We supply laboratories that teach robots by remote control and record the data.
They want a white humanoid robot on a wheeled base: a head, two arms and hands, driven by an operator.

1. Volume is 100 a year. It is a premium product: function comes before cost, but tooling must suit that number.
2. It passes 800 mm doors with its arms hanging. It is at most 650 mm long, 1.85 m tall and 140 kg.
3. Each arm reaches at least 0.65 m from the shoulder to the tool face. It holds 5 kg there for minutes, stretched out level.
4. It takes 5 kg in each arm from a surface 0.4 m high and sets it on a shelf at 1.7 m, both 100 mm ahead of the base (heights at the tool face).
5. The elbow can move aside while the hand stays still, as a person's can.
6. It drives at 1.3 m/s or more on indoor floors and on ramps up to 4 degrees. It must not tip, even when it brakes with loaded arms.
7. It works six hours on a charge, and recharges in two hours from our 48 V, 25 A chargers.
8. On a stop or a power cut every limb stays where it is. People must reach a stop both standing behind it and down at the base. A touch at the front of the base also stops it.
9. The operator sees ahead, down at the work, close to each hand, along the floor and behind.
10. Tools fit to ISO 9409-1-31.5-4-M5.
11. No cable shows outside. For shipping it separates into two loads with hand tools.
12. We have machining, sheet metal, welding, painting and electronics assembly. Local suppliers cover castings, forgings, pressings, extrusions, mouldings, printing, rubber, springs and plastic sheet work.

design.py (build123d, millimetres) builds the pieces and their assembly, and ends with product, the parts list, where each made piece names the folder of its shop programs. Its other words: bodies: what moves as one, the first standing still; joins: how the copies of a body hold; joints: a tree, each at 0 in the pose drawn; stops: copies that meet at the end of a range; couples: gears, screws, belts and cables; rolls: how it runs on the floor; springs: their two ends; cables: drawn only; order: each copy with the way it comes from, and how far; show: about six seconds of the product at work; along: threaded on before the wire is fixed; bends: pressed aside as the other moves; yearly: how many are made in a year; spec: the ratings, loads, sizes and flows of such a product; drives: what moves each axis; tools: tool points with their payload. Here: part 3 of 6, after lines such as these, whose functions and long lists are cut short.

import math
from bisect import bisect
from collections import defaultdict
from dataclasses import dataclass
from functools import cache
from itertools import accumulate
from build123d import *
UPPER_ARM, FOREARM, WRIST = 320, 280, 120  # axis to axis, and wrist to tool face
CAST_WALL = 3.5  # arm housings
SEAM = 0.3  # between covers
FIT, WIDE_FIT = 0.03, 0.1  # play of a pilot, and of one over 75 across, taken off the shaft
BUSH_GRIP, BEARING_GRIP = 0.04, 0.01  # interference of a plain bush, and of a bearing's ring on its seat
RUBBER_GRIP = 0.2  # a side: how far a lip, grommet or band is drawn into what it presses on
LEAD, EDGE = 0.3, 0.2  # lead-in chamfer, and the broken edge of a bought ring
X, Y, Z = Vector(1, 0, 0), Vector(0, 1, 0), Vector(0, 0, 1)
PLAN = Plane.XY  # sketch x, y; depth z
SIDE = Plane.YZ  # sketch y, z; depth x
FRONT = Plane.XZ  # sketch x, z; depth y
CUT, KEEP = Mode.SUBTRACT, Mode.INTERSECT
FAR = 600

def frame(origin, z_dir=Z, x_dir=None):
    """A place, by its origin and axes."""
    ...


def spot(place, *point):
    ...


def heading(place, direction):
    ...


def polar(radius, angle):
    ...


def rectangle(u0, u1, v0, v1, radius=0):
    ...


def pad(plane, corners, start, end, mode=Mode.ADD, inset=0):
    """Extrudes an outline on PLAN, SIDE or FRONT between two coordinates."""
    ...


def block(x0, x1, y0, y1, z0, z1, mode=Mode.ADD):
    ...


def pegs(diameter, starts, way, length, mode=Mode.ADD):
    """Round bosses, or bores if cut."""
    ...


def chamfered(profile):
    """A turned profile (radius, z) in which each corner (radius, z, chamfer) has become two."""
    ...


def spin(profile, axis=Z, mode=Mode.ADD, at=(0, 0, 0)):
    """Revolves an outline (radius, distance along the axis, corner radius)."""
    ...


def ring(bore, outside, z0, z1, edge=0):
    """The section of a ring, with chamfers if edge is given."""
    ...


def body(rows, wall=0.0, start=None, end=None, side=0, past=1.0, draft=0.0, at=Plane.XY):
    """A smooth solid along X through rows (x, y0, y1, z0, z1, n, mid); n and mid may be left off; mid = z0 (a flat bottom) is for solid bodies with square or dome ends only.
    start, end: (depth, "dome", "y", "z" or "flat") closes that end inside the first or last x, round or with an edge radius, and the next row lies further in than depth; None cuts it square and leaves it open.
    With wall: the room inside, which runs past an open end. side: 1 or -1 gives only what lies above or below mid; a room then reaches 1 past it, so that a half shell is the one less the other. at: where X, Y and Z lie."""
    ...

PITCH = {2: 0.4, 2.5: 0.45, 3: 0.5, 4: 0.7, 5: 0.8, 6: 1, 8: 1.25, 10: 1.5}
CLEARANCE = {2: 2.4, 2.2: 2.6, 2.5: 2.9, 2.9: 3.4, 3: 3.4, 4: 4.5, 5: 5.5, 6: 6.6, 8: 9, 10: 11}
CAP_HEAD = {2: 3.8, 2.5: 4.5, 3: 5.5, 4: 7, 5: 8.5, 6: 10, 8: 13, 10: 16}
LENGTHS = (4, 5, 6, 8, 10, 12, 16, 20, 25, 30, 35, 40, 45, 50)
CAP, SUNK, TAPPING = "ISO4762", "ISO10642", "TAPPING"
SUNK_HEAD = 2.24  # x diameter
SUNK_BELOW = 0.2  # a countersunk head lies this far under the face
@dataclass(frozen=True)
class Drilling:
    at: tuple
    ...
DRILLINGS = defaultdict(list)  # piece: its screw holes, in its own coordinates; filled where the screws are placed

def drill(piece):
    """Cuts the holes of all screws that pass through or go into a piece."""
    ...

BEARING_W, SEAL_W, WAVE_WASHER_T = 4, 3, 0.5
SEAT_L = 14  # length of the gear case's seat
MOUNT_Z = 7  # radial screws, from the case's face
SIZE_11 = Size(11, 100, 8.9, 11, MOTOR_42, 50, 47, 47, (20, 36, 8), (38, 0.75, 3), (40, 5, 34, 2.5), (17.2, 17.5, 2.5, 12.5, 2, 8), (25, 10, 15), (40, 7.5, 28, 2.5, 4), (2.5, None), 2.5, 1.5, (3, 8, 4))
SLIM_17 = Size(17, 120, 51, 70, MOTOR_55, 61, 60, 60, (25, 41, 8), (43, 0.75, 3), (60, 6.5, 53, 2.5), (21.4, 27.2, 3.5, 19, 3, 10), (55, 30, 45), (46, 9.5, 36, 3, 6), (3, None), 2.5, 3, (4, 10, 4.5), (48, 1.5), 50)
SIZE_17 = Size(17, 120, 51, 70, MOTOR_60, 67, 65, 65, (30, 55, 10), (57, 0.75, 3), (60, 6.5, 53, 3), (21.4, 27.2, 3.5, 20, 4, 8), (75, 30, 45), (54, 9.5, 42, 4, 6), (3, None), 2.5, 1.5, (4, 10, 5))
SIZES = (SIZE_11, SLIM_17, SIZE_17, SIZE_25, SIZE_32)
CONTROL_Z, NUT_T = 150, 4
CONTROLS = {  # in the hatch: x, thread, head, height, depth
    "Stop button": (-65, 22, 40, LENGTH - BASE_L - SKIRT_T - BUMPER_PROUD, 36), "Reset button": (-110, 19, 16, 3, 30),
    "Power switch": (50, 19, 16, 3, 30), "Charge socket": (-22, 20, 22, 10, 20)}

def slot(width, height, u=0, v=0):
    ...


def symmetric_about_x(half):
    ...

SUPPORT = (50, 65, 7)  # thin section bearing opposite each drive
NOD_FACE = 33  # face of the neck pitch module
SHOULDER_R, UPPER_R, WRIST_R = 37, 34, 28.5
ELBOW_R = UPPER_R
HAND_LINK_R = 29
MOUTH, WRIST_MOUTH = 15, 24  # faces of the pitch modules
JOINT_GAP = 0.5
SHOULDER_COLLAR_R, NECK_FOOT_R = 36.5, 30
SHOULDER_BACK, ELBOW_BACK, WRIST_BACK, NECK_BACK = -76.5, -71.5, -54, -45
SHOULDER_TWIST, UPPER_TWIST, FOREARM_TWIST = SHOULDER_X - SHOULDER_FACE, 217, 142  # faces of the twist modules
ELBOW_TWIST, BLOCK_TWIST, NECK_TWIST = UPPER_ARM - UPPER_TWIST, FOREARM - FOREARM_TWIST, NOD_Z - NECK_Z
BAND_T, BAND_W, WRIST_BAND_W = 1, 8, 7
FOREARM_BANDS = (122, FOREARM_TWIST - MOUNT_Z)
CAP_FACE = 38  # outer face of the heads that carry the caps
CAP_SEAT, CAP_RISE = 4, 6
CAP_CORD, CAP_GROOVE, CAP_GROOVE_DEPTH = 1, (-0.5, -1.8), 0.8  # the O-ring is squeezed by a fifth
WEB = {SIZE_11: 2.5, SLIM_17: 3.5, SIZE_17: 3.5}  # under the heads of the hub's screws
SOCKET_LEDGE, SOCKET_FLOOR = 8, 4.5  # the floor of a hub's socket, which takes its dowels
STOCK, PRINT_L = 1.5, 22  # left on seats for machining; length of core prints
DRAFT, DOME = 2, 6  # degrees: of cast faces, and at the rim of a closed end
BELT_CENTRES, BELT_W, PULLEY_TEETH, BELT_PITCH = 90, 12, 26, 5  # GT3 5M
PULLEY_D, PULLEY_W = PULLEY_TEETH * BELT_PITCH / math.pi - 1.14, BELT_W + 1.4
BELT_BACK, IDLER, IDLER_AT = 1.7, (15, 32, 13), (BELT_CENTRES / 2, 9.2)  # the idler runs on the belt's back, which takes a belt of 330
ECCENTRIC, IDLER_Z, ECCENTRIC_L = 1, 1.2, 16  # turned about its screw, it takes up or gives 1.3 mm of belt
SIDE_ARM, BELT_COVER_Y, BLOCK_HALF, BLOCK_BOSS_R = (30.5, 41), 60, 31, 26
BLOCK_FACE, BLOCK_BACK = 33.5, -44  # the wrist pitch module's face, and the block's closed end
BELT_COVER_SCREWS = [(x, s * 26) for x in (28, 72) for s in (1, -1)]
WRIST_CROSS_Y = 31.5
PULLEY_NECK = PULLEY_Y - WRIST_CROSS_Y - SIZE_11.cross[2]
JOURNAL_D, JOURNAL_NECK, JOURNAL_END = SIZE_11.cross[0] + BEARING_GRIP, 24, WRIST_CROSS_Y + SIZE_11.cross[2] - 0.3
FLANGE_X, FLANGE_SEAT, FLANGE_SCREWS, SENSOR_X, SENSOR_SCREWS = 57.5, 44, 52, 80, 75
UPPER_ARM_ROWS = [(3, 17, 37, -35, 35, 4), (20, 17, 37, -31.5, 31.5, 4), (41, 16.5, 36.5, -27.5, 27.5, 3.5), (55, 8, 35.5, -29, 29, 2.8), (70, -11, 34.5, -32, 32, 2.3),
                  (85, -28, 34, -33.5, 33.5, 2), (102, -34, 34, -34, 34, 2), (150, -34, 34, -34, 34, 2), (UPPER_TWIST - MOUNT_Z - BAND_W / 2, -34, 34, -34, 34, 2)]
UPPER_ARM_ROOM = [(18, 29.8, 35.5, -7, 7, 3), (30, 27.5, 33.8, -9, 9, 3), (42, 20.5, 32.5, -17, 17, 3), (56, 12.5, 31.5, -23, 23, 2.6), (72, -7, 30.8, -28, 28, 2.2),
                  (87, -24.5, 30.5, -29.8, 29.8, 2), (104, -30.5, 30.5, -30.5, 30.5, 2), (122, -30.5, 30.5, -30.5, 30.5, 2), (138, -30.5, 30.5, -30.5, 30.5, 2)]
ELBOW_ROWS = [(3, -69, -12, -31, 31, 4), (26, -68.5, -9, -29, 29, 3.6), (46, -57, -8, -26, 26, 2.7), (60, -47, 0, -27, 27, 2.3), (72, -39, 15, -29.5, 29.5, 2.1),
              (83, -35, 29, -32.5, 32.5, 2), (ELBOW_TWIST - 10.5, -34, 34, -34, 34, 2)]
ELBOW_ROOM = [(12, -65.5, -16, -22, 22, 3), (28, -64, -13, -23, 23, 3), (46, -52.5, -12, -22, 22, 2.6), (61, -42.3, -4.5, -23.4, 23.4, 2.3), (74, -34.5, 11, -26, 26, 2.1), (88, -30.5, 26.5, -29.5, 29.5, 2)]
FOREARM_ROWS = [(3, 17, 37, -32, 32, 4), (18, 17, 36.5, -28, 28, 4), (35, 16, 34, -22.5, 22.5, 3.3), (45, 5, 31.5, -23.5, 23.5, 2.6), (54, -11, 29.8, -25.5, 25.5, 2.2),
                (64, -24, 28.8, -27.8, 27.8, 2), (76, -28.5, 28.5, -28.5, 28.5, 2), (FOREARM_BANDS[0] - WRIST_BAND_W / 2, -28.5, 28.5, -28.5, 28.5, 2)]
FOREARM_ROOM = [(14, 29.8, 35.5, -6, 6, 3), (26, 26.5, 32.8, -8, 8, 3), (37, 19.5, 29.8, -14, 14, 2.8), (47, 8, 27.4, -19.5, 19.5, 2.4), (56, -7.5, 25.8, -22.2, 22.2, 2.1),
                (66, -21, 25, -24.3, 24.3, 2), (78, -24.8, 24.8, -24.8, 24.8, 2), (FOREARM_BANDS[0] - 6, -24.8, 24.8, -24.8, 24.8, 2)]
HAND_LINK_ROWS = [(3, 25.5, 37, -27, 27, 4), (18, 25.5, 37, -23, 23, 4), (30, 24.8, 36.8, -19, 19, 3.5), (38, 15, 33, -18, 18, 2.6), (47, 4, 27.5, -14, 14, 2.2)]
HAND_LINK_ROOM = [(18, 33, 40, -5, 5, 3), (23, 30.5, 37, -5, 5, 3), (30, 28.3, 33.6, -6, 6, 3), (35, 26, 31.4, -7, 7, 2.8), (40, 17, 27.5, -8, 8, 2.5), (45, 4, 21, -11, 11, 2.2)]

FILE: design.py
BLOCK_ROWS = [(58, BLOCK_BACK, 60, -BLOCK_HALF, BLOCK_HALF, 6), (85, BLOCK_BACK, 60, -BLOCK_HALF, BLOCK_HALF, 6), (112, BLOCK_BACK + 1, 60, -BLOCK_HALF, BLOCK_HALF, 6),
              (BLOCK_TWIST - JOINT_GAP, -33, 60, -BLOCK_HALF, BLOCK_HALF, 6)]
ALONG_BARREL = Plane((0, 0, 0), x_dir=Y, z_dir=X)  # for lofts whose rows are: y, z from and to, x from and to
SADDLE_ROWS = [(SHOULDER_BACK + 2.5, -17, 17, 10, 41.5, 2.6), (-45, -27, 27, 10, 41.5, 3), (-20, -31, 31, 10, 43, 3), (5, -31, 31, 10, 45, 3)]
SIDE_ARM_ROWS = [(-26, SIDE_ARM[0], 56, -30, 30, 8), (20, SIDE_ARM[0], 56, -30, 30, 8), (75, SIDE_ARM[0], 56, -30, 30, 8)]


def grooved(radius, centres, width):
    """Corners (radius, distance) of the grooves for rubber bands."""
    return [p for c in centres for p in ((radius, c - width / 2), (radius - BAND_T, c - width / 2), (radius - BAND_T, c + width / 2), (radius, c + width / 2))]

def barrel(radius, back, mouth, band=0):
    """The round housing of a pitch module; its closed end is slightly domed."""
    crown, knee, slope = back - 1, 0.36 * radius, math.tan(math.radians(DOME))
    spin([(0, crown), (knee, crown, 2 * (knee - 3) / slope), (radius, crown + (radius - knee) * slope, 8), *grooved(radius, [mouth - MOUNT_Z] if band else [], band), (radius, mouth), (0, mouth)], Y)


def drafted(plane, ridge, sense):
    """Cuts off what lies beyond a face that leans back both ways from the parting."""
    lean, far = ridge - sense * 60 * math.tan(math.radians(DRAFT)), ridge + sense * 30
    pad(plane, [(ridge, 0), (lean, 60), (far, 60), (far, -60), (lean, -60)], -FAR, FAR, CUT)


def core_radii(m):
    """Round a module, and in its seat."""
    return min(m.rim / 2 + 1, m.case / 2 + 0.2), m.case / 2 - STOCK


def barrel_room(m, back, mouth, at=(0, 0, 0)):
    room, seat = core_radii(m)
    spin([(0, back + CAST_WALL), (3, back + CAST_WALL), (room, back + CAST_WALL + 0.9, 4), (room, mouth - SEAT_L - 2), (seat, mouth - SEAT_L + 1), (seat, mouth + PRINT_L), (0, mouth + PRINT_L)], Y, at=at)


def twist_room(m, face, depth=32):
    room, seat = core_radii(m)
    spin([(0, face - depth), (room, face - depth), (room, face - SEAT_L - 2), (seat, face - SEAT_L + 1), (seat, face + PRINT_L), (0, face + PRINT_L)], X)


def module_seat(m, face, axis, at=(0, 0, 0)):
    spin([(0, face - SEAT_L - 2), (m.case / 2, face - SEAT_L - 2), (m.case / 2, face - LEAD), (m.case / 2 + LEAD, face), (0, face)], axis, CUT, at)


def hub_socket(diameter, mouth, floor, axis):
    lead = math.copysign(LEAD, floor - mouth)
    spin([(0, mouth), (diameter / 2 + LEAD, mouth), (diameter / 2, mouth + lead), (diameter / 2, floor), (0, floor)], axis, CUT)


def socket_room(diameter, floor, start, end):
    """Cores a socket on the x axis, and the hole in its floor."""
    r = diameter / 2 - STOCK
    spin([(0, start), (r - SOCKET_LEDGE, start), (r - SOCKET_LEDGE, floor + STOCK), (r, floor + STOCK), (r, end + PRINT_L), (0, end + PRINT_L)], X)


def cap_head(radius, mouth):
    spin([(0, mouth + JOINT_GAP), (radius, mouth + JOINT_GAP), (radius, CAP_FACE, 2), (0, CAP_FACE)], Y)


def cap_floor(m, mouth):
    return mouth - m.hub_z + WEB[m]


def cap_room(m, radius, mouth):
    spin(ring(0, 2 * (radius - CAP_SEAT - STOCK), cap_floor(m, mouth) + STOCK, CAP_FACE + PRINT_L), Y)


def cap_seats(m, radius, mouth):
    hub_socket(m.hub[0], mouth + JOINT_GAP, mouth - m.hub_z, Y)
    hub_socket(2 * (radius - CAP_SEAT), CAP_FACE, cap_floor(m, mouth), Y)
    pegs(m.motor.tube[0] + 3, [(0, mouth, 0)], Y, CAP_FACE, CUT)


def twist_collar(radius, start, end, bands, width):
    """The round end of a housing, from inside its loft to its face."""
    first = grooved(radius, bands, width)[1:]
    spin([(0, start), (radius - BAND_T, start), *first[1:], (radius, end), (0, end)], X)


def shoulder_link_outside():
    end = SHOULDER_TWIST - JOINT_GAP
    with BuildPart() as link:
        barrel(SHOULDER_R, SHOULDER_BACK, MOUTH, BAND_W)
        with BuildPart():
            pegs(2 * SHOULDER_COLLAR_R, [(SHOULDER_R, 0, 0)], X, end - SHOULDER_R)
            drafted(FRONT, SHOULDER_R + 1, -1)
        with BuildPart():  # saddle between barrel and collar, and rib over the cable's way
            add(body(SADDLE_ROWS, start=(6, "flat"), at=ALONG_BARREL))
            drafted(SIDE, MOUTH - MOUNT_Z - BAND_W / 2 - 0.5, 1)
    return link.part


def shoulder_link_room():
    with BuildPart() as room:
        barrel_room(SIZE_17, SHOULDER_BACK, MOUTH)
        spin(ring(0, SIZE_17.hub[0] - 2 * STOCK, SHOULDER_TWIST + SIZE_17.hub_z + STOCK, SHOULDER_TWIST + PRINT_L), X)
        pad(SIDE, rectangle(-13, 1.5, -6, 6, 2), 28, 44)  # the cable's way in, and along the module
        pad(SIDE, rectangle(SHOULDER_BACK + 7, -6, -6, 6, 4), 28, 38)
    return room.part


def make_shoulder_link():
    with BuildPart() as link:
        add(shoulder_link_outside())
        add(shoulder_link_room(), mode=CUT)
        module_seat(SIZE_17, MOUTH, Y)
        hub_socket(SIZE_17.hub[0], SHOULDER_TWIST - JOINT_GAP, SHOULDER_TWIST + SIZE_17.hub_z, X)
        drill("Shoulder link")
    return link.part


def upper_arm_outside():
    with BuildPart() as arm:
        add(body(UPPER_ARM_ROWS))
        cap_head(SHOULDER_R, MOUTH)
        twist_collar(UPPER_R, UPPER_TWIST - 20, UPPER_TWIST, [UPPER_TWIST - MOUNT_Z], BAND_W)
    return arm.part


def upper_arm_room():
    with BuildPart() as room:
        add(body(UPPER_ARM_ROOM))
        cap_room(SIZE_17, SHOULDER_R, MOUTH)
        twist_room(SLIM_17, UPPER_TWIST, SLIM_17.board_z + 8)
    return room.part


def make_upper_arm():
    with BuildPart() as arm:
        add(upper_arm_outside())
        add(upper_arm_room(), mode=CUT)
        cap_seats(SIZE_17, SHOULDER_R, MOUTH)
        module_seat(SLIM_17, UPPER_TWIST, X)
        drill("Upper arm")
    return arm.part


def elbow_link_outside():
    with BuildPart() as link:
        add(body(ELBOW_ROWS))
        barrel(ELBOW_R, ELBOW_BACK, MOUTH, BAND_W)
        twist_collar(UPPER_R, ELBOW_TWIST - 11.5, ELBOW_TWIST - JOINT_GAP, [ELBOW_TWIST + SLIM_17.radial_z], BAND_W)
    return link.part


def elbow_link_room():
    with BuildPart() as room:
        add(body(ELBOW_ROOM))
        barrel_room(SLIM_17, ELBOW_BACK, MOUTH)
        socket_room(SLIM_17.hub[0], ELBOW_TWIST + SLIM_17.hub_z, ELBOW_ROOM[-1][0] - 1, ELBOW_TWIST)
    return room.part


def make_elbow_link():
    with BuildPart() as link:
        add(elbow_link_outside())
        add(elbow_link_room(), mode=CUT)
        module_seat(SLIM_17, MOUTH, Y)
        hub_socket(SLIM_17.hub[0], ELBOW_TWIST - JOINT_GAP, ELBOW_TWIST + SLIM_17.hub_z, X)
        drill("Elbow link")
    return link.part


def forearm_outside():
    with BuildPart() as arm:
        add(body(FOREARM_ROWS))
        cap_head(ELBOW_R, MOUTH)
        twist_collar(WRIST_R, FOREARM_BANDS[0] - 8, FOREARM_TWIST, FOREARM_BANDS, WRIST_BAND_W)
    return arm.part


def forearm_room():
    with BuildPart() as room:
        add(body(FOREARM_ROOM))
        cap_room(SLIM_17, ELBOW_R, MOUTH)
        twist_room(SIZE_11, FOREARM_TWIST)
    return room.part


def make_forearm():
    with BuildPart() as arm:
        add(forearm_outside())
        add(forearm_room(), mode=CUT)
        cap_seats(SLIM_17, ELBOW_R, MOUTH)
        module_seat(SIZE_11, FOREARM_TWIST, X)
        drill("Forearm")
    return arm.part


def wrist_block_outside(face=SIDE_ARM[1]):
    with BuildPart() as wrist:
        add(body(BLOCK_ROWS, start=(8, "flat"), end=(3, "flat"), draft=DRAFT))
        drafted(FRONT, BLOCK_ROWS[0][0] + 0.2, -1)
        drafted(FRONT, BLOCK_ROWS[-1][0] - 0.3, 1)
        pegs(2 * BLOCK_BOSS_R, [(BLOCK_ROWS[-1][0], 0, 0)], -X, 4)
        add(body(SIDE_ARM_ROWS, start=(29, "y"), draft=DRAFT))
        block(-FAR, FAR, face, FAR, -FAR, FAR, CUT)
    return wrist.part


def wrist_block_room():
    with BuildPart() as room:
        barrel_room(SIZE_11, BLOCK_BACK, BLOCK_FACE + 8, (BELT_CENTRES, 0, 0))
        add(body([(100, -37, 24, -24, 24, 4), (112, -37, 24, -26, 26, 4), (125, -31, 24, -26, 26, 4)]))
        socket_room(SIZE_11.hub[0], BLOCK_TWIST + SIZE_11.hub_z, 124, BLOCK_TWIST)
    return room.part


def make_wrist_block():
    with BuildPart() as wrist:
        add(wrist_block_outside())
        add(wrist_block_room(), mode=CUT)
        hub_socket(SIZE_11.hub[0], BLOCK_TWIST - JOINT_GAP, BLOCK_TWIST + SIZE_11.hub_z, X)
        pegs(SIZE_11.case, [(BELT_CENTRES, BLOCK_FACE - SEAT_L - 2, 0)], Y, FAR, CUT)
        hub_socket(SIZE_11.cross[1] + FIT, SIDE_ARM[1], WRIST_CROSS_Y, Y)
        pegs(SIZE_11.cross[1] - 4, [(0, 0, 0)], Y, FAR, CUT)
        drill("Wrist block")
    return wrist.part


def belt_cover_body(inset):
    with BuildPart() as cover:
        pad(FRONT, symmetric_about_x([(-26, 29, 26), (60, 30.5, 100), (BLOCK_TWIST - 1.5, 30.5, 12)]), SIDE_ARM[1] - inset, BELT_COVER_Y - inset, inset=inset)
        fillet(cover.edges().group_by(Axis.Y)[-1], 8 - inset)
        pad(PLAN, [(-FAR, 0), (BLOCK_TWIST - 1, 0), (BLOCK_TWIST - 1, BELT_COVER_Y + 0.5, 20), (-FAR, BELT_COVER_Y + 0.5)], -FAR, FAR, KEEP, inset=inset)
    return cover.part


def make_belt_cover():
    with BuildPart() as cover:
        add(belt_cover_body(0))
        with BuildPart(mode=CUT):
            add(belt_cover_body(2))
            pegs(6.5, [(x, SIDE_ARM[1], z) for x, z in BELT_COVER_SCREWS], Y, 20, CUT)
        drill("Belt cover")
    return cover.part


def pulley():
    r = PULLEY_D / 2
    with BuildPart() as wheel:
        with BuildSketch():
            Circle(r)
            with PolarLocations(r - 0.6, PULLEY_TEETH):
                Circle(1.55, mode=CUT)
        extrude(amount=PULLEY_W)
        for z in (0, PULLEY_W - 0.6):
            pegs(PULLEY_D + 4, [(0, 0, z)], Z, 0.6)
    return wheel.part


def make_drive_pulley():
    with BuildPart() as wheel:
        add(pulley())
        pegs(9, [(0, 0, 0)], Z, PULLEY_W, CUT)
        drill("Drive pulley")
    return wheel.part


def make_wrist_pulley():
    with BuildPart() as wheel:
        add(pulley())
        pegs(JOURNAL_NECK, [(0, 0, 0)], -Z, PULLEY_NECK)  # bears on the bearing's inner ring
        pegs(7, [(0, 0, PULLEY_W)], -Z, PULLEY_W + PULLEY_NECK, CUT)
        drill("Wrist pulley")
    return wheel.part


def make_belt():
    r, (x, y), idler = PULLEY_D / 2, IDLER_AT, IDLER[1] / 2 + BELT_BACK
    slope = math.asin((r + idler) / math.hypot(x, y)) - math.atan2(y, x)
    corner = r * math.tan(math.pi / 4 + slope / 2)
    loop = [(-r, -r, r), (BELT_CENTRES + r, -r, r), (BELT_CENTRES + r, corner, r), (x, y - idler / math.cos(slope), idler), (-r, corner, r)]
    with BuildPart() as belt:  # its back; the teeth lie in the pulleys' grooves
        pad(PLAN, loop, 0, BELT_W, inset=-BELT_BACK)
        pad(PLAN, loop, 0, BELT_W, CUT)
    return belt.part


def eccentric_profile():
    shank, shoulder = (IDLER[0] + BEARING_GRIP) / 2, IDLER_Z + IDLER[2]
    return chamfered([(0, 0), (shank, 0, LEAD), (shank, shoulder), (shank + 1, shoulder), (shank + 1, ECCENTRIC_L, LEAD), (0, ECCENTRIC_L)])


def make_eccentric():
    with BuildPart() as eccentric:
        spin(eccentric_profile())
        drill("Eccentric")
    return eccentric.part


def wrist_housing_outside():
    with BuildPart() as housing:
        barrel(WRIST_R, WRIST_BACK, WRIST_MOUTH)
        spin([(0, 15), (16, 15), (15, 29.3, 2), (3, 29.8), (0, 29.8)], X)
        add(body([(-50, -9, 9, 18, 29.6, 3), (-25, -10, 10, 18, 29.6, 3), (0, -11, 11, 18, 29.2, 3)], start=(4, "flat"), at=ALONG_BARREL))
    return housing.part


def wrist_housing_room():
    with BuildPart() as room:
        barrel_room(SIZE_11, WRIST_BACK, WRIST_MOUTH)
        pad(SIDE, slot(52, 7, u=-22.5), 20, 26.4)  # the cable's way along the module
    return room.part


def make_wrist_housing():
    with BuildPart() as housing:
        add(wrist_housing_outside())
        spin(chamfered([(0, 28), (JOURNAL_NECK / 2, 28), (JOURNAL_NECK / 2, WRIST_CROSS_Y), (JOURNAL_D / 2, WRIST_CROSS_Y), (JOURNAL_D / 2, JOURNAL_END, LEAD), (0, JOURNAL_END)]), X)
        add(wrist_housing_room(), mode=CUT)
        module_seat(SIZE_11, WRIST_MOUTH, Y)
        drill("Wrist housing")
    return housing.part


def hand_link_outside():
    with BuildPart() as link:
        add(body(HAND_LINK_ROWS))
        cap_head(HAND_LINK_R, WRIST_MOUTH)
        spin([(0, 32), (3, 32), (17, 33, 8), (WRIST_R, 45, 6), *grooved(WRIST_R, [FLANGE_SCREWS], WRIST_BAND_W), (WRIST_R, FLANGE_X), (0, FLANGE_X)], X)
    return link.part


def hand_link_room():
    with BuildPart() as room:
        add(body(HAND_LINK_ROOM))
        cap_room(SIZE_11, HAND_LINK_R, WRIST_MOUTH)
        spin([(0, 37), (3, 37), (13, 38), (18, 44), (18, 50), (FLANGE_SEAT / 2 - STOCK, 50), (FLANGE_SEAT / 2 - STOCK, FLANGE_X + PRINT_L), (0, FLANGE_X + PRINT_L)], X)
    return room.part


def make_hand_link():
    with BuildPart() as link:
        add(hand_link_outside())
        add(hand_link_room(), mode=CUT)
        cap_seats(SIZE_11, HAND_LINK_R, WRIST_MOUTH)
        hub_socket(FLANGE_SEAT, FLANGE_X, FLANGE_X - 9, X)
        drill("Hand link")
    return link.part


def neck_link_outside():
    with BuildPart() as link:
        barrel(WRIST_R, NECK_BACK, NOD_FACE)
        spin([(0, 8), (25, 8), (26.5, 26, 20), (NECK_FOOT_R, 35, 10), (NECK_FOOT_R, NECK_TWIST - JOINT_GAP), (0, NECK_TWIST - JOINT_GAP)], X)
        add(body([(-42, -9, 9, 18, 31, 3), (-28, -11, 11, 18, 32, 3), (-12, -13, 13, 18, 33, 3)], start=(4, "flat"), at=ALONG_BARREL))
    return link.part


def neck_link_room():
    with BuildPart() as room:
        barrel_room(SIZE_11, NECK_BACK, NOD_FACE)
        socket_room(SIZE_11.hub[0], NECK_TWIST + SIZE_11.hub_z, 15, NECK_TWIST)
        pad(SIDE, slot(40, 8, u=-19), 20, 27.5)  # the cable's way along the module
    return room.part


def make_neck_link():
    with BuildPart() as link:
        add(neck_link_outside())
        add(neck_link_room(), mode=CUT)
        module_seat(SIZE_11, NOD_FACE, Y)
        hub_socket(SIZE_11.hub[0], NECK_TWIST - JOINT_GAP, NECK_TWIST + SIZE_11.hub_z, X)
        drill("Neck link")
    return link.part


def cap_profile(radius):
    """z runs outward from the face of the head. An O-ring holds it, and it is prised off."""
    rim, seat = radius - 2.3, radius - CAP_SEAT
    spigot, root, (near, far) = seat - 0.1, seat - CAP_GROOVE_DEPTH, CAP_GROOVE
    return [(0, CAP_RISE - 2), (rim / 2 - 0.3, CAP_RISE - 2), (seat - 2, 1), (seat - 2, -2.5), (spigot - LEAD, -2.5), (spigot, LEAD - 2.5), (spigot, far), (root, far), (root, near), (spigot, near),
            (spigot, 0), (rim, 0), (rim, 2.4, 2), (rim / 2, CAP_RISE, 2.4 * radius), (0, CAP_RISE)]


def make_cap_ring(radius):
    with BuildPart() as cord:
        Torus(radius - CAP_SEAT - CAP_GROOVE_DEPTH / 2, CAP_CORD / 2)
    return cord.part


def make_cap(radius):
    with BuildPart() as cap:
        spin(cap_profile(radius))
    return cap.part


def make_band(radius, width):
    with BuildPart() as band:
        spin(ring(2 * (radius - BAND_T - RUBBER_GRIP), 2 * radius, SEAM / 2 - width / 2, width / 2 - SEAM / 2))
    return band.part


# ---------------------------------------------------------------- tool end: z runs from the wrist axes toward the hand
TOOL_CIRCLE, TOOL_PILOT, TOOL_SPIGOT, TOOL_PIN = 31.5, 20, (40, 6), (5, 10, 5)  # ISO 9409-1-31.5-4-M5, with its recess, spigot and locating pin
ADAPTER_SKIRT = 50
ADAPTER_D, ADAPTER_T, HAND_WRIST_D, HAND_WRIST_L = 44, 10, 48, 19
CAMERA_SCREW_Z, CAMERA_TILT, CAMERA_KNEE, CAMERA_REACH = 64.5, 36, (41, 88), 54
WRIST_CAMERA, CAMERA_WAY = (42, 42, 23), 4
SENSOR_BACK = SENSOR_X - 8.5
CAMERA_SUPPLY, CAMERA_SUPPLY_X = (8, 10, 10), -8  # on the back of the force sensor


def tool_flange_profile():
    seat = FLANGE_SEAT / 2
    return chamfered([(14, FLANGE_X - 8.7), (seat - FIT / 2, FLANGE_X - 8.7, LEAD), (seat - FIT / 2, FLANGE_X), (WRIST_R, FLANGE_X, LEAD), *grooved(WRIST_R, [SENSOR_SCREWS], WRIST_BAND_W),
                      (WRIST_R, SENSOR_X, LEAD), (seat, SENSOR_X, LEAD), (seat, SENSOR_X - 9), (14, SENSOR_X - 9)])


def make_tool_flange():
    with BuildPart() as flange:
        spin(tool_flange_profile())
        drill("Tool flange")
    return flange.part


def make_force_sensor():
    seat = FLANGE_SEAT / 2 - FIT / 2
    with BuildPart() as sensor:
        spin(chamfered([(3, SENSOR_BACK), (seat, SENSOR_BACK, LEAD), (seat, SENSOR_X), (WRIST_R, SENSOR_X, LEAD), (WRIST_R, 104), (WRIST_R - 0.6, 104.5), (WRIST_R, 105), (WRIST_R, WRIST - TOOL_SPIGOT[1], 1),
                        (TOOL_SPIGOT[0] / 2 - FIT / 2, WRIST - TOOL_SPIGOT[1]), (TOOL_SPIGOT[0] / 2 - FIT / 2, WRIST, 0.5), (TOOL_PILOT / 2, WRIST), (TOOL_PILOT / 2, WRIST - 4), (3, WRIST - 4)]))
        for s in (1, -1):  # lit button
            spin(ring(8, 11, s * (WRIST_R - 1.5), s * (WRIST_R + 1)), Y, CUT, (-10, 0, 86))
        drill("Force sensor")
    return sensor.part


def hand_adapter_profile():
    seat, rim, skirt, edge = TOOL_SPIGOT[0] / 2, ADAPTER_D / 2 - FIT / 2, ADAPTER_SKIRT / 2, SEAM - TOOL_SPIGOT[1]
    return chamfered([(5, 0, LEAD), (seat, 0), (seat, edge, LEAD), (skirt, edge, LEAD), (skirt, 0.5, LEAD), (rim, 0.5), (rim, ADAPTER_T, LEAD), (5, ADAPTER_T)])


def make_hand_adapter():
    with BuildPart() as adapter:
        spin(hand_adapter_profile())
        drill("Hand adapter")
    return adapter.part


def camera_arm(along, across):
    """A point (x, z) on the slanted arm of the camera bracket."""
    c, s = polar(1, CAMERA_TILT)
    return CAMERA_KNEE[0] + along * s + across * c, CAMERA_KNEE[1] + along * c - across * s


def camera_way():
    return [(20, CAMERA_SCREW_Z), (CAMERA_KNEE[0], CAMERA_SCREW_Z), CAMERA_KNEE, camera_arm(CAMERA_REACH, 0)]


def make_camera_bracket():
    thick = WRIST_CAMERA[2] / 2 - 2
    corners = [(20, 59), (48, 59, 5), (48, CAMERA_KNEE[1] - 2.3, 6), camera_arm(CAMERA_REACH - 10, 7), camera_arm(CAMERA_REACH - 4, thick + 3), camera_arm(CAMERA_REACH + 28, thick + 3),
               camera_arm(CAMERA_REACH + 28, thick), camera_arm(CAMERA_REACH, thick), camera_arm(CAMERA_REACH, -7), (34, CAMERA_KNEE[1] + 2.3, 6), (34, 70.5), (20, 70.5)]
    with BuildPart() as bracket:
        pad(FRONT, corners, -15, 15)
        pegs(2 * WRIST_R, [(0, 0, 0)], Z, FAR, CUT)
        with BuildLine():  # way for the camera's lead
            FilletPolyline(*((x, 0, z) for x, z in camera_way()), radius=7)
        with BuildSketch(Plane((camera_way()[0][0], 0, CAMERA_SCREW_Z), z_dir=X)):
            Circle(CAMERA_WAY / 2)
        sweep(mode=CUT)
        drill("Camera bracket")
    return bracket.part


def make_wrist_camera():
    """Its back is z = 0, and it looks along -z."""
    w, h, d = WRIST_CAMERA
    with BuildPart() as camera:
        pad(PLAN, rectangle(-w / 2, w / 2, -h / 2, h / 2, 5), 1 - d, 0)
        drill("Wrist camera")
    return camera.part


def make_wrist_camera_glass():
    w, h, d = WRIST_CAMERA
    with BuildPart() as glass:
        pad(PLAN, rectangle(-w / 2, w / 2, -h / 2, h / 2, 5), -d, 1 - d, inset=1.5)
    return glass.part


# ---------------------------------------------------------------- hands, bought: x runs from the tool face to the fingers, y out of the back of the hand
PALM_ROWS = [(HAND_WRIST_L, -20, 20, -25, 25, 2.6), (31, -19.5, 21, -35, 35, 3), (55, -18.5, 21, -41, 37, 3.4), (90, -17, 20, -45, 37, 3.8), (118, -6, 16, -46, 37, 4.5)]
KNUCKLE, FINGER_Z, FINGER_PIN = (116, 1), (27, 6, -15, -36), 3
LITTLE = 0.8  # of the other fingers' length
PALM_END, BACK_START, BACK_Y = 98, 31, 3
FINGER_TIP_ROWS = [(36, -13, 0, -7, 7, 2.6), (50, -18.5, -3, -7.5, 7.5, 2.6), (66, -26, -12, -7, 7, 2.4), (82, -34.5, -22, -6.2, 6.2, 2.2)]
THUMB_SWING, THUMB_REACH, THUMB_X = (-17, 26), 15, 32  # y and z of the swing axis; to the bending axis; along the hand
THUMB_ROWS = [(-12, -11, 5, -10, 10, 2.4), (8, -23, 5, -13, 13, 2.6), (31, -30, -7, -12, 12, 2.6), (52, -33, -14, -10, 10, 2.6), (64, -37, -17, -10, 10, 2.6), (78, -35, -20, -8, 8, 2.4), (94, -33, -22, -6, 6, 2.2)]


def make_hand_wrist():
    with BuildPart() as wrist:
        spin([(ADAPTER_D / 2, 0.5), (HAND_WRIST_D / 2, 0.5), (HAND_WRIST_D / 2, HAND_WRIST_L, 2), (3, HAND_WRIST_L), (3, ADAPTER_T), (ADAPTER_D / 2, ADAPTER_T)], X)
        drill("Hand wrist")
    return wrist.part


def make_palm(side):
    y, z = THUMB_SWING
    with BuildPart() as palm:
        add(body(PALM_ROWS))
        block(BACK_START, FAR, BACK_Y, FAR, -FAR, FAR, CUT)
        block(PALM_END, FAR, -FAR, FAR, -FAR, FAR, CUT)
        block(THUMB_X - 8.2, THUMB_X + 8.2, y + 9, -FAR, z - 9, FAR, CUT)
        pegs(FINGER_PIN, [(THUMB_X - 10, y, z)], X, 20)
        if side < 0:
            mirror(about=Plane.XY, mode=Mode.REPLACE)
    return palm.part


def make_hand_back(side):
    with BuildPart() as back:
        add(body(PALM_ROWS))
        block(BACK_START, FAR, BACK_Y, FAR, -FAR, FAR, KEEP)
        block(PALM_END, FAR, 0, 9, -FAR, FAR, CUT)
        for z in ((a + b) / 2 for a, b in zip(FINGER_Z, FINGER_Z[1:])):  # hollows between the knuckles
            pad(PLAN, [(84, 22), (122, 22), (122, 11.5)], z - 2.5, z + 2.5, CUT)
        if side < 0:
            mirror(about=Plane.XY, mode=Mode.REPLACE)
    return back.part


def make_knuckles(side):
    x, y = KNUCKLE
    with BuildPart() as knuckles:
        block(PALM_END, x - 8, -10, 9, FINGER_Z[-1] - 7, FINGER_Z[0] + 7)
        for z in FINGER_Z:
            pad(PLAN, [(x - 9, y - 7), (x + 5.5, y - 5.5, 5), (x + 5.5, y + 5.5, 5), (x - 9, y + 7)], z - 7, z + 7)
            block(x - 8, x + 8, -FAR, FAR, z - 4.7, z + 4.7, CUT)
            pegs(FINGER_PIN, [(x, y, z - 7.5)], Z, 15)
        if side < 0:
            mirror(about=Plane.XY, mode=Mode.REPLACE)
    return knuckles.part


def make_finger_root(size=1):
    """About the knuckle."""
    end = FINGER_TIP_ROWS[0][0] * size
    with BuildPart() as root:
        pad(PLAN, [(-6, -6, 5), (end, -12 * size), (end, -1 * size), (-6, 6.5, 5)], -4.5, 4.5)
        pad(PLAN, [(12, -7), (end, -12 * size), (end, -1 * size), (12, 2)], -6.5, 6.5)
        pegs(5, [(end - 4, -6 * size, -7.5)], Z, 15)
        pegs(FINGER_PIN + 0.1, [(0, 0, -5)], Z, 10, CUT)
    return root.part


def make_finger_tip(size=1):
    with BuildPart() as tip:
        add(body([(x * size, y0 * size - (1 - size) * 7, y1 * size + (1 - size) * 7, *rest) for x, y0, y1, *rest in FINGER_TIP_ROWS], end=(5, "flat")))
    return tip.part


def make_thumb_base():
    """About the swing axis, at the height of the bending axis."""
    with BuildPart() as base:
        pegs(16, [(-8, 0, 0)], X, 16)
        pad(PLAN, [(-5.5, 0), (5.5, 0), (5.5, -THUMB_REACH - 5.5, 5.5), (-5.5, -THUMB_REACH - 5.5, 5.5)], -4, 4)
        pegs(FINGER_PIN, [(0, -THUMB_REACH, -7)], Z, 14)
        pegs(FINGER_PIN + 0.1, [(-8, 0, 0)], X, 16, CUT)
    return base.part


def make_thumb():
    """About its bending axis."""
    with BuildPart() as thumb:
        add(body(THUMB_ROWS, start=(6, "dome"), end=(6, "dome")))
        pad(PLAN, [(-6.5, -6.5, 6), (7, -6.5, 6), (14, 12), (-14, 12)], -4.2, 4.2, CUT)
        pegs(FINGER_PIN + 0.1, [(0, 0, -7.2)], Z, 14.4, CUT)
    return thumb.part


# ================================================================ list of pieces
PIECES = {}
WHITE, BLACK, GREY, OLIVE = "#f0f0ec paint", "#1f1f20 paint", "#909092 paint", "#4b5341 plastic"
AL_6061, AL_7075, STEEL = "aluminium 6061-T6", "aluminium 7075-T6", "mild steel S235"


def made(material, finish, *names, **words):
    for name in names:
        PIECES[name] = {"folder": name.lower().replace(" ", "_").replace(".", "_"), "material": material, "finish": finish, **words}


def bought(name, sold_as, grams, material, finish, **words):
    PIECES[name] = {"bought": sold_as, "grams": grams, "material": material, "finish": finish, **words}


def list_bearing(name, sold_as, grams):
    bought(f"{name} inner ring", sold_as, 0.4 * grams, "bearing steel", "ground steel")
    bought(f"{name} outer ring", sold_as, 0.6 * grams, "bearing steel", "ground steel")


def list_module(m):
    n, motor = m.name, m.motor
    number, bore, outside = motor.bearing
    made(AL_7075, "aluminium", f"Gear case {n}", f"Output hub {n}", f"Output flange {n}", f"Lock ring {n}")
    for piece, male, length in ((f"Gear case {n}", False, m.cross_z - 0.2), (f"Lock ring {n}", True, m.cross_z)):
        PIECES[piece]["threads"] = [{"male": male, "d": m.lock[0], "pitch": m.lock[1], "from": [0, 0, 0], "to": [0, 0, length]}]
    made(AL_6061, "aluminium", f"Motor housing {n}", f"End shield {motor.od}", f"Wire tube {n}")
    made("stainless steel 420", "ground steel", f"Rotor shaft {n}")
    made("FR4", "green", f"Driver board {motor.board}")
    reducer = f"strain wave reducer, hollow high-torque cup component set {n}, {m.ratio} to 1, {m.mean} N m mean, {m.peak} N m peak"
    for part, grams, material in zip(("Circular spline", "Flexspline", "Wave generator"), m.grams, ("cast iron", "alloy steel", "bearing steel")):
        bought(f"{part} {n}", reducer, grams, material, "bright steel")
    list_bearing(f"Cross roller {n}", "sealed crossed roller bearing {} x {} x {}".format(*m.cross), round(0.0057 * (m.cross[1] ** 2 - m.cross[0] ** 2) * m.cross[2]))
    list_bearing(f"Bearing {number}", f"thin section ball bearing {number}-2RS, {bore} x {outside} x {BEARING_W}", round(0.0045 * (outside**2 - bore**2) * BEARING_W, 1))
    bought(f"Lip seal {bore}", f"rotary shaft seal {bore} x {outside - 2} x {SEAL_W}", 1, "rubber NBR", "black rubber")
    bought(f"Wave washer {outside}", f"wave washer for a bearing of {outside}, 1 high when free", 0.3, "spring steel", "blackened steel", flexible=True)
    sold_as = f"frameless torque motor {motor.od} x {motor.stack}, bore {motor.bore}, {motor.torque} N m, {motor.volts} V, with thermistor"
    bought(f"Stator {motor.od}", sold_as, motor.grams[0], "laminated silicon steel, copper", "copper")
    bought(f"Rotor {motor.od}", sold_as, motor.grams[1], "steel ring with neodymium magnets", "nickel")
    sold_as = f"slim spring-applied brake {motor.brake[0]} N m, {motor.volts} V, {motor.brake[1]} x {motor.brake[2]}"
    bought(f"Brake body {motor.od}", sold_as, 0.9 * motor.grams[2], "steel", "blackened steel")
    bought(f"Brake disc {motor.od}", sold_as, 0.1 * motor.grams[2], "steel", "steel")
    bought(f"Rotor encoder ring {bore}", f"magnetic encoder ring {motor.tracks[1]}, bore {bore - 1}", round(motor.tracks[1] ** 2 / 110), "steel", "dark grey")
    bought(f"Output encoder ring {motor.tube[0]}", f"magnetic encoder ring {motor.tracks[0]}, bore {motor.tube[0]}", round(motor.tracks[0] ** 2 / 170), "steel", "dark grey")


for size in SIZES:
    list_module(size)
made("structural steel S355", BLACK, "Floor plate")
made(STEEL, BLACK, "Top plate", "Castor bar", "Foot plate", "Battery tray")
made("free-cutting steel 11SMnPb30", "zinc steel", "Column")
made("steel C45", "zinc steel", "Swing arm")
made("spring steel", "blackened steel", "Wheel spring")
made("steel DC01", WHITE, "Skirt", "Hatch")
made("ABS", "#232324 plastic", "Front panel", "Deck")
made("acrylic", "#e8693a plastic", "Light rim")
made("aluminium 5052-H32", GREY, "Base camera plate")
made("FR4", "green", "Power board")
made("stainless steel 304", BLACK, "Handle")
made(AL_6061, "black anodised aluminium", "Post", "Shoulder block", "Yoke top plate")
made(AL_6061, GREY, "Shoulder sleeve")
made(AL_6061, "aluminium", "Pivot block", "Drive bracket", "Support bracket", "Shin drive plate", "Shin far plate", "Shin web", "Thigh brace",
     "Pelvis drive plate", "Pelvis far plate", "Roll front plate", "Roll rear plate", "Yoke drive plate", "Yoke support plate", "Torso base plate",
     "Spine plate", "Neck plate", "Neck sleeve", "Head plate", "Tool flange", "Hand adapter")
made(AL_6061, WHITE, "Thigh drive plate", "Thigh support plate")
made(AL_7075, "aluminium", "Stub axle", "Eccentric")
made("aluminium A356", WHITE, "Shoulder link", "Upper arm", "Elbow link", "Forearm", "Wrist block", "Wrist housing", "Hand link")
made("aluminium A356", BLACK, "Neck link")
made("ABS", WHITE, "Toe cowl", "Heel cowl", "Shin front cover", "Shin rear cover", "Thigh cover", "Chest shell", "Yoke disc")
made("ABS", BLACK, "Back shell")
made("PA12", WHITE, "Thigh web cover", "Pelvis front cover", "Pelvis rear cover", "Yoke cover", "Left flank", "Right flank", "Belt cover", "Left head trim", "Right head trim")
made("PA12", BLACK, "Riser", "Base camera holder", "Left shoulder cowl", "Right shoulder cowl", "Back housing", "Waist front cover", "Waist rear cover", "Collar", "Head shell", "Visor")
made("PA12", GREY, "Chest plate", "Camera bracket")
made("acetal (POM)", "#222223 plastic", "Shoulder cap", "Elbow cap", "Wrist cap")
made("rubber EPDM", "#f0f0ec plastic", "Hip lip")
made("silicone", "black rubber", "Shoulder band", "Upper arm band", "Wrist band")
list_bearing("Support bearing", "deep groove ball bearing 6810-2RS, {} x {} x {}".format(*SUPPORT), 52)
bought("Hub motor stator", "hub motor 170 x 46, 48 V 250 W, 6 N m, with encoder and spring-applied brake", 1500, "steel", "aluminium")
bought("Hub motor wheel", "hub motor 170 x 46, 48 V 250 W, 6 N m, with encoder and spring-applied brake", 1500, "rubber tyre on aluminium", "black rubber")
for name, weight, stuff, look in (("plate", 86, "zinc steel", "zinc steel"), ("fork", 93, "zinc steel", "zinc steel"), ("wheel", 33, "rubber", "black rubber")):
    bought(f"Castor {name}", "low-build castor for mobile robots, wheel 50, height 70, 60 kg", weight, stuff, look)
PIECES["Washer M6"], PIECES["Clinch nut"] = {"bought": "ISO7089 M6"}, {"bought": "CLINCH M3"}
bought("Grommet", "rubber grommet for a hole of 14, bore 7", 1, "rubber EPDM", "black rubber")
bought("Cable clamp", "screw-down cable clamp 7", 1, "PA6", "black plastic")

bought("Castor spacer", "steel distance tube 6.4 x 16 x 28", 40, "steel", "zinc steel")
bought("Spring guide", "steel distance tube 6.4 x 16 x 10", 13, "steel", "zinc steel")
bought("Board spacer", "nylon spacer 3.2 x 6 x 8", 0.2, "PA6", "white plastic")
bought("Pivot bush", "sintered bronze bush 12 x 14 x 16", 5, "sintered bronze", "bronze")
bought("Pivot screw", "shoulder screw ISO 7379 12 x 16, M10", 38, "steel", "blackened steel", threads=[{"male": True, "d": 10, "pitch": 1.5, "from": [0, 0, 0], "to": [0, 0, -16]}])
bought("Battery", "lithium battery 48 V 40 Ah with management board, fuse and thermistor, and four blind M5 bushes in its case", 12500, "lithium cells in a steel case", "#2b4a7a paint")
bought("Contactor", "DC contactor 48 V 100 A, 12 V coil, with a mirror contact", 190, "PBT", "black plastic")
for name, sold, weight, stuff, look in (("Stop button", "compact mushroom stop switch M22, two break contacts, 48 V 5 A", 55, "PC", "red plastic"),
                                        ("Reset button", "push button M19, two make contacts, 24 V 2 A", 25, "stainless steel", "blue plastic"),
                                        ("Power switch", "on-off button M19, 48 V 5 A", 25, "stainless steel", "steel"),
                                        ("Charge socket", "keyed charging inlet M20, 2 poles, 48 V 25 A", 30, "zinc", "black plastic")):
    thread = {"d": CONTROLS[name][1], "pitch": 1, "from": [0, 0, 0]}
    bought(name, sold, weight, stuff, look, threads=[{**thread, "male": True, "to": [0, 0, -10]}])
    bought(f"{name} nut", f"flat fixing nut M{thread['d']} x 1", 6, "brass", "nickel", threads=[{**thread, "male": False, "to": [0, 0, NUT_T]}])
bought("Bumper", "safety edge 352 x 7 x 16, rubber, with a break contact that opens within 3 mm", 55, "rubber EPDM", "black rubber")
bought("Lidar", "single-line lidar 46 x 32, 40 m, 12 V 2 W", 90, "PC", "#2a2a2c plastic")
bought("Light strip", "LED light strip 192 x 6, 12 V 2 W", 6, "PC", "#2aa5a8 plastic")
bought("Depth camera", "stereo depth camera 90 x 25 x 25, USB 5 V 2 W", 72, "aluminium", "#2c2c2e plastic")
bought("Wide camera", "camera module 130 degrees, USB 5 V 1 W", 12, "ABS", "#2c2c2e plastic")
bought("Computer", "embedded GPU computer 64 GB with CAN FD and Wi-Fi, 24 V 60 W", 870, "aluminium", "dark grey")
bought("Fan", "fan 60 x 15, 24 V 2 W", 35, "PBT", "black plastic")
bought("Converter", "DC converter 48 V to 24 V, 720 W: drive outputs limited to 13, 13 and 3 A with remote on-off, and a standby stage of 100 W", 420, "aluminium", "aluminium")
bought("Brake chopper", "shunt regulator for 24 V drives, three channels, clamps at 27 V, 300 W for 2 s and 50 W mean, with resistors and dump input", 300, "aluminium", "black anodised aluminium")
bought("Junction block", "pluggable terminal block, 16 poles, 60 x 20 x 14", 22, "PA6", "green plastic")
bought("USB hub", "USB hub with two ports, supply 9 to 36 V, 5 V 2 A out", 18, "aluminium", "black anodised aluminium")
bought("Camera supply", "potted step-down converter 9 to 36 V in, 5 V 1 A out, with leads", 2, "PBT", "black plastic")
bought("Microphone", "round array of six microphones with speaker, USB 5 V 2 W", 160, "ABS", "#222223 plastic")
for name, radius in (("Shoulder", SHOULDER_R), ("Elbow", ELBOW_R), ("Wrist", HAND_LINK_R)):
    bought(f"{name} cap ring", f"O-ring {2 * (radius - CAP_SEAT - CAP_CORD)} x {CAP_CORD}", 0.2, "rubber NBR", "black rubber")
list_bearing("Idler bearing", "double row ball bearing 3002-2RS, {} x {} x {}".format(*IDLER), 45)
bought("Drive pulley", "timing pulley GT3 5M, 26 teeth, for 12 wide, flanged, bolted and dowelled web", 42, "aluminium", "aluminium")
bought("Wrist pulley", "timing pulley GT3 5M, 26 teeth, for 12 wide, flanged, bolted and dowelled hub", 44, "aluminium", "aluminium")
bought("Belt", "high-torque timing belt GT3 5M with glass cord, 12 wide, 330 long", 16, "rubber CR", "black rubber")
bought("Force sensor", "six-axis force sensor 200 N, 7 N m, 24 V, flange ISO 9409-1-31.5-4-M5", 190, "aluminium", "aluminium")
bought("Wrist camera", "short-range depth camera 42 x 42 x 23, USB 5 V 1.5 W", 56, "aluminium", GREY)
bought("Wrist camera glass", "short-range depth camera 42 x 42 x 23, USB 5 V 1.5 W", 4, "glass", "black plastic")
for name, weight, stuff, look in (("Hand wrist", 45, "aluminium", "aluminium"), ("Left palm", 280, "silicone on aluminium", OLIVE), ("Right palm", 280, "silicone on aluminium", OLIVE),
                                  ("Left hand back", 40, "ABS", WHITE), ("Right hand back", 40, "ABS", WHITE), ("Left knuckles", 40, "aluminium", "steel"), ("Right knuckles", 40, "aluminium", "steel"),
                                  ("Finger root", 12, "aluminium", "steel"), ("Finger tip", 10, "silicone on aluminium", OLIVE), ("Little finger root", 10, "aluminium", "steel"),
                                  ("Little finger tip", 8, "silicone on aluminium", OLIVE), ("Thumb base", 12, "aluminium", OLIVE), ("Thumb", 39, "silicone on aluminium", OLIVE)):
    bought(name, "five-finger robot hand with six linear servo actuators, 24 V 1.4 A", weight, stuff, look)


# ================================================================ assembly: where each copy lies, what holds it, and when it goes in
PLACES, BODIES, WHERE, BODY_OF = defaultdict(list), defaultdict(list, base=[]), {}, {}
JOINS, JOINTS, COUPLES, DRIVES, STOPS, SPRINGS, TOOLS, CABLES = [], [], [], [], [], [], [], []


def listed(vector):
    return [round(v, 4) + 0.0 for v in Vector(vector)]


def copy_of(piece, place, link):
    PLACES[piece].append(place)
    name = f"{piece}-{len(PLACES[piece])}"
    BODIES[link].append(name)
    WHERE[name], BODY_OF[name] = place, link
    return name


def piece_of(copy):
    return copy.rpartition("-")[0]


def hole(copy, at, along, d, depth, through=True, tap=0, tap_depth=0, countersink=0, reamed=False, well=0):
    """Notes a hole, given in the robot's frame, for the piece of that copy."""
    back, piece = WHERE[copy].inverse(), piece_of(copy)
    at, along = spot(back, *at), heading(back, along)
    if tap and "grams" in PIECES[piece]:
        thread = {"male": False, "d": tap, "pitch": PITCH[tap], "from": listed(at), "to": listed(at + along * tap_depth)}
        if thread not in PIECES[piece].setdefault("threads", []):
            PIECES[piece]["threads"].append(thread)
    for other in DRILLINGS[piece]:
        middle, its_middle = at + along * (depth / 2), Vector(other.at) + Vector(other.along) * (other.depth / 2)
        if (other.d, other.countersink) == (round(d, 2), round(countersink, 2)) and (middle - its_middle).length < 0.02:
            return
    DRILLINGS[piece].append(Drilling(tuple(listed(at)), tuple(listed(along)), round(d, 2), round(depth, 2), tap, round(tap_depth, 2), round(countersink, 2), through, reamed, round(well, 2)))


class Bench:
    """The steps that build the robot, or one group of it aside."""

    def __init__(self, name=None):
        self.name, self.steps = name, []

    def step(self, copies, way, travel, **words):
        self.steps.append({"put": copies, **(words or ({"from": listed(way), "travel": travel} if self.steps else {}))})

    def put(self, piece, place, link, way=Z, travel=200, on=None, **words):
        """on: the copy that it is joined to, and how."""
        copy = copy_of(piece, place, link)
        self.step([copy], way, travel, **words)
        if on:
            JOINS.append([copy, *on])
        return copy

    def put_each(self, piece, places, link, way=Z, travel=200):
        copies = [copy_of(piece, place, link) for place in places]
        self.step(copies, way, travel)
        return copies

    def put_unit(self, parts, way, travel=200):
        """The parts (piece, place, link) of something that is bought as one."""
        copies = [copy_of(*part) for part in parts]
        self.step(copies, way, travel)
        return copies

    def put_group(self, group, way, travel=300, **words):
        self.steps.append({"group": group.name, "steps": group.steps})
        self.step([f"@{group.name}"], way, travel, **words)

    def bolt(self, standard, d, points, way, through, into, length=None, tapped=None, well=0, well_d=None, **words):
        """Screws that go in along way at points on the face under their heads.
        through: (copy, thickness) of what they pass; into: the copy with the thread; tapped: its thickness, if the hole runs through;
        well: the depth of a counterbore above the heads."""
        grip, below = sum(t for _, t in through), SUNK_BELOW * (standard == SUNK)
        length = length or next(v for v in LENGTHS if v >= grip + 1.5 * d)
        reach, sink = length + below - grip, (SUNK_HEAD * d + 2 * below) * (standard == SUNK)
        name = f"Screw {'ST' if standard == TAPPING else 'M'}{d}x{length}" + " countersunk" * (standard == SUNK)
        PIECES[name] = {"bought": f"{standard} {'M' * (standard != TAPPING)}{d}x{length}", "finish": "zinc steel" if (standard, d) == (SUNK, 2.5) else "blackened steel"}
        screws = []
        for point in points:
            screws.append(copy_of(name, frame(point + way * below, -way), BODY_OF[into]))
            start = point
            for copy, thick in through:
                seat = sink * (start is point)
                hole(copy, start, way, CLEARANCE[d], thick, countersink=seat, well=well * bool(seat))
                start = start + way * thick
            if well and standard != SUNK:
                hole(through[0][0], point - way * well, way, well_d or (CAP_HEAD[d] if standard == CAP else 2 * d) + 1, well, False)
            if standard == TAPPING:
                hole(into, start, way, round(0.8 * d, 1), tapped or reach + 1, bool(tapped))
            else:
                thread = tapped or reach + 1.5 * PITCH[d] + 0.2
                hole(into, start, way, d - PITCH[d], tapped or thread + 1.5 * PITCH[d] + 0.2, bool(tapped), d, thread, sink * (not through))
        self.step(screws, -way, length + max(well, 2) + 3, **words)
        return screws

    def bolt_circle(self, standard, d, place, circle, turns, z, sense, *more, **words):
        """Screws along the z of a place."""
        return self.bolt(standard, d, [spot(place, *polar(circle / 2, a), z) for a in turns], heading(place, Z) * sense, *more, **words)

    def bolt_round(self, d, place, z, radii, outer, inner, seat, tapped=None, length=None, sunk_to=None):
        """Radial countersunk screws about the z of a place; radii: angle and radius of the face at each; seat: the diameter where the two copies meet;
        sunk_to: the wall that is left under heads which lie in wells."""
        for a, radius in radii:
            grip = sunk_to or radius - seat / 2
            self.bolt(SUNK, d, [spot(place, *polar(seat / 2 + grip, a), z)], -heading(place, (*polar(1, a), 0)), [(outer, grip)], inner,
                      length or next(v for v in LENGTHS if v >= grip + 1.4 * d), tapped, radius - seat / 2 - grip if sunk_to else 0)

    def dowels(self, size, points, out, into, depth, through=True):
        """Pins that are pressed into reamed holes, and stand out of the face at points."""
        d, length, proud = size
        PIECES[f"Dowel {d}x{length}"] = {"bought": f"ISO2338 {d}x{length}", "finish": "ground steel"}
        for point in points:
            hole(into, point, -out, d, depth, through, reamed=True)
        pins = self.put_each(f"Dowel {d}x{length}", [frame(point + out * proud, -out) for point in points], BODY_OF[into], out, length + 3)
        JOINS.extend([pin, into, "press"] for pin in pins)


def dowel_holes(size, points, way, copy, thick=None):
    """Where the pins go into the other piece; thick: its thickness, if the holes run through."""
    for point in points:
        hole(copy, point, way, size[0], thick or size[2] + 3, bool(thick), reamed=True)


def hinge(name, on, moves, at, axis, travel=None, **words):
    JOINTS.append({"name": name, "type": "hinge", "on": on, "moves": moves, "at": listed(at), "axis": listed(axis), **({"range": list(travel)} if travel else {}), **words})


def both(**angles_by_joint):
    return {f"{side} {joint.replace('_', ' ')}": angle for side in ("left", "right") for joint, angle in angles_by_joint.items()}


def put_bearing(bench, name, place, way, inner, outer, join="press"):
    """inner, outer: the copies on which the rings sit, or the link alone if that comes later."""
    rings = bench.put_unit([(f"{name} {part} ring", place, BODY_OF.get(seat, seat)) for part, seat in (("inner", inner), ("outer", outer))], way)
    JOINS.extend([ring, seat, how] for ring, seat, how in zip(rings, (inner, outer), ("press", join)) if seat in WHERE)
    return rings
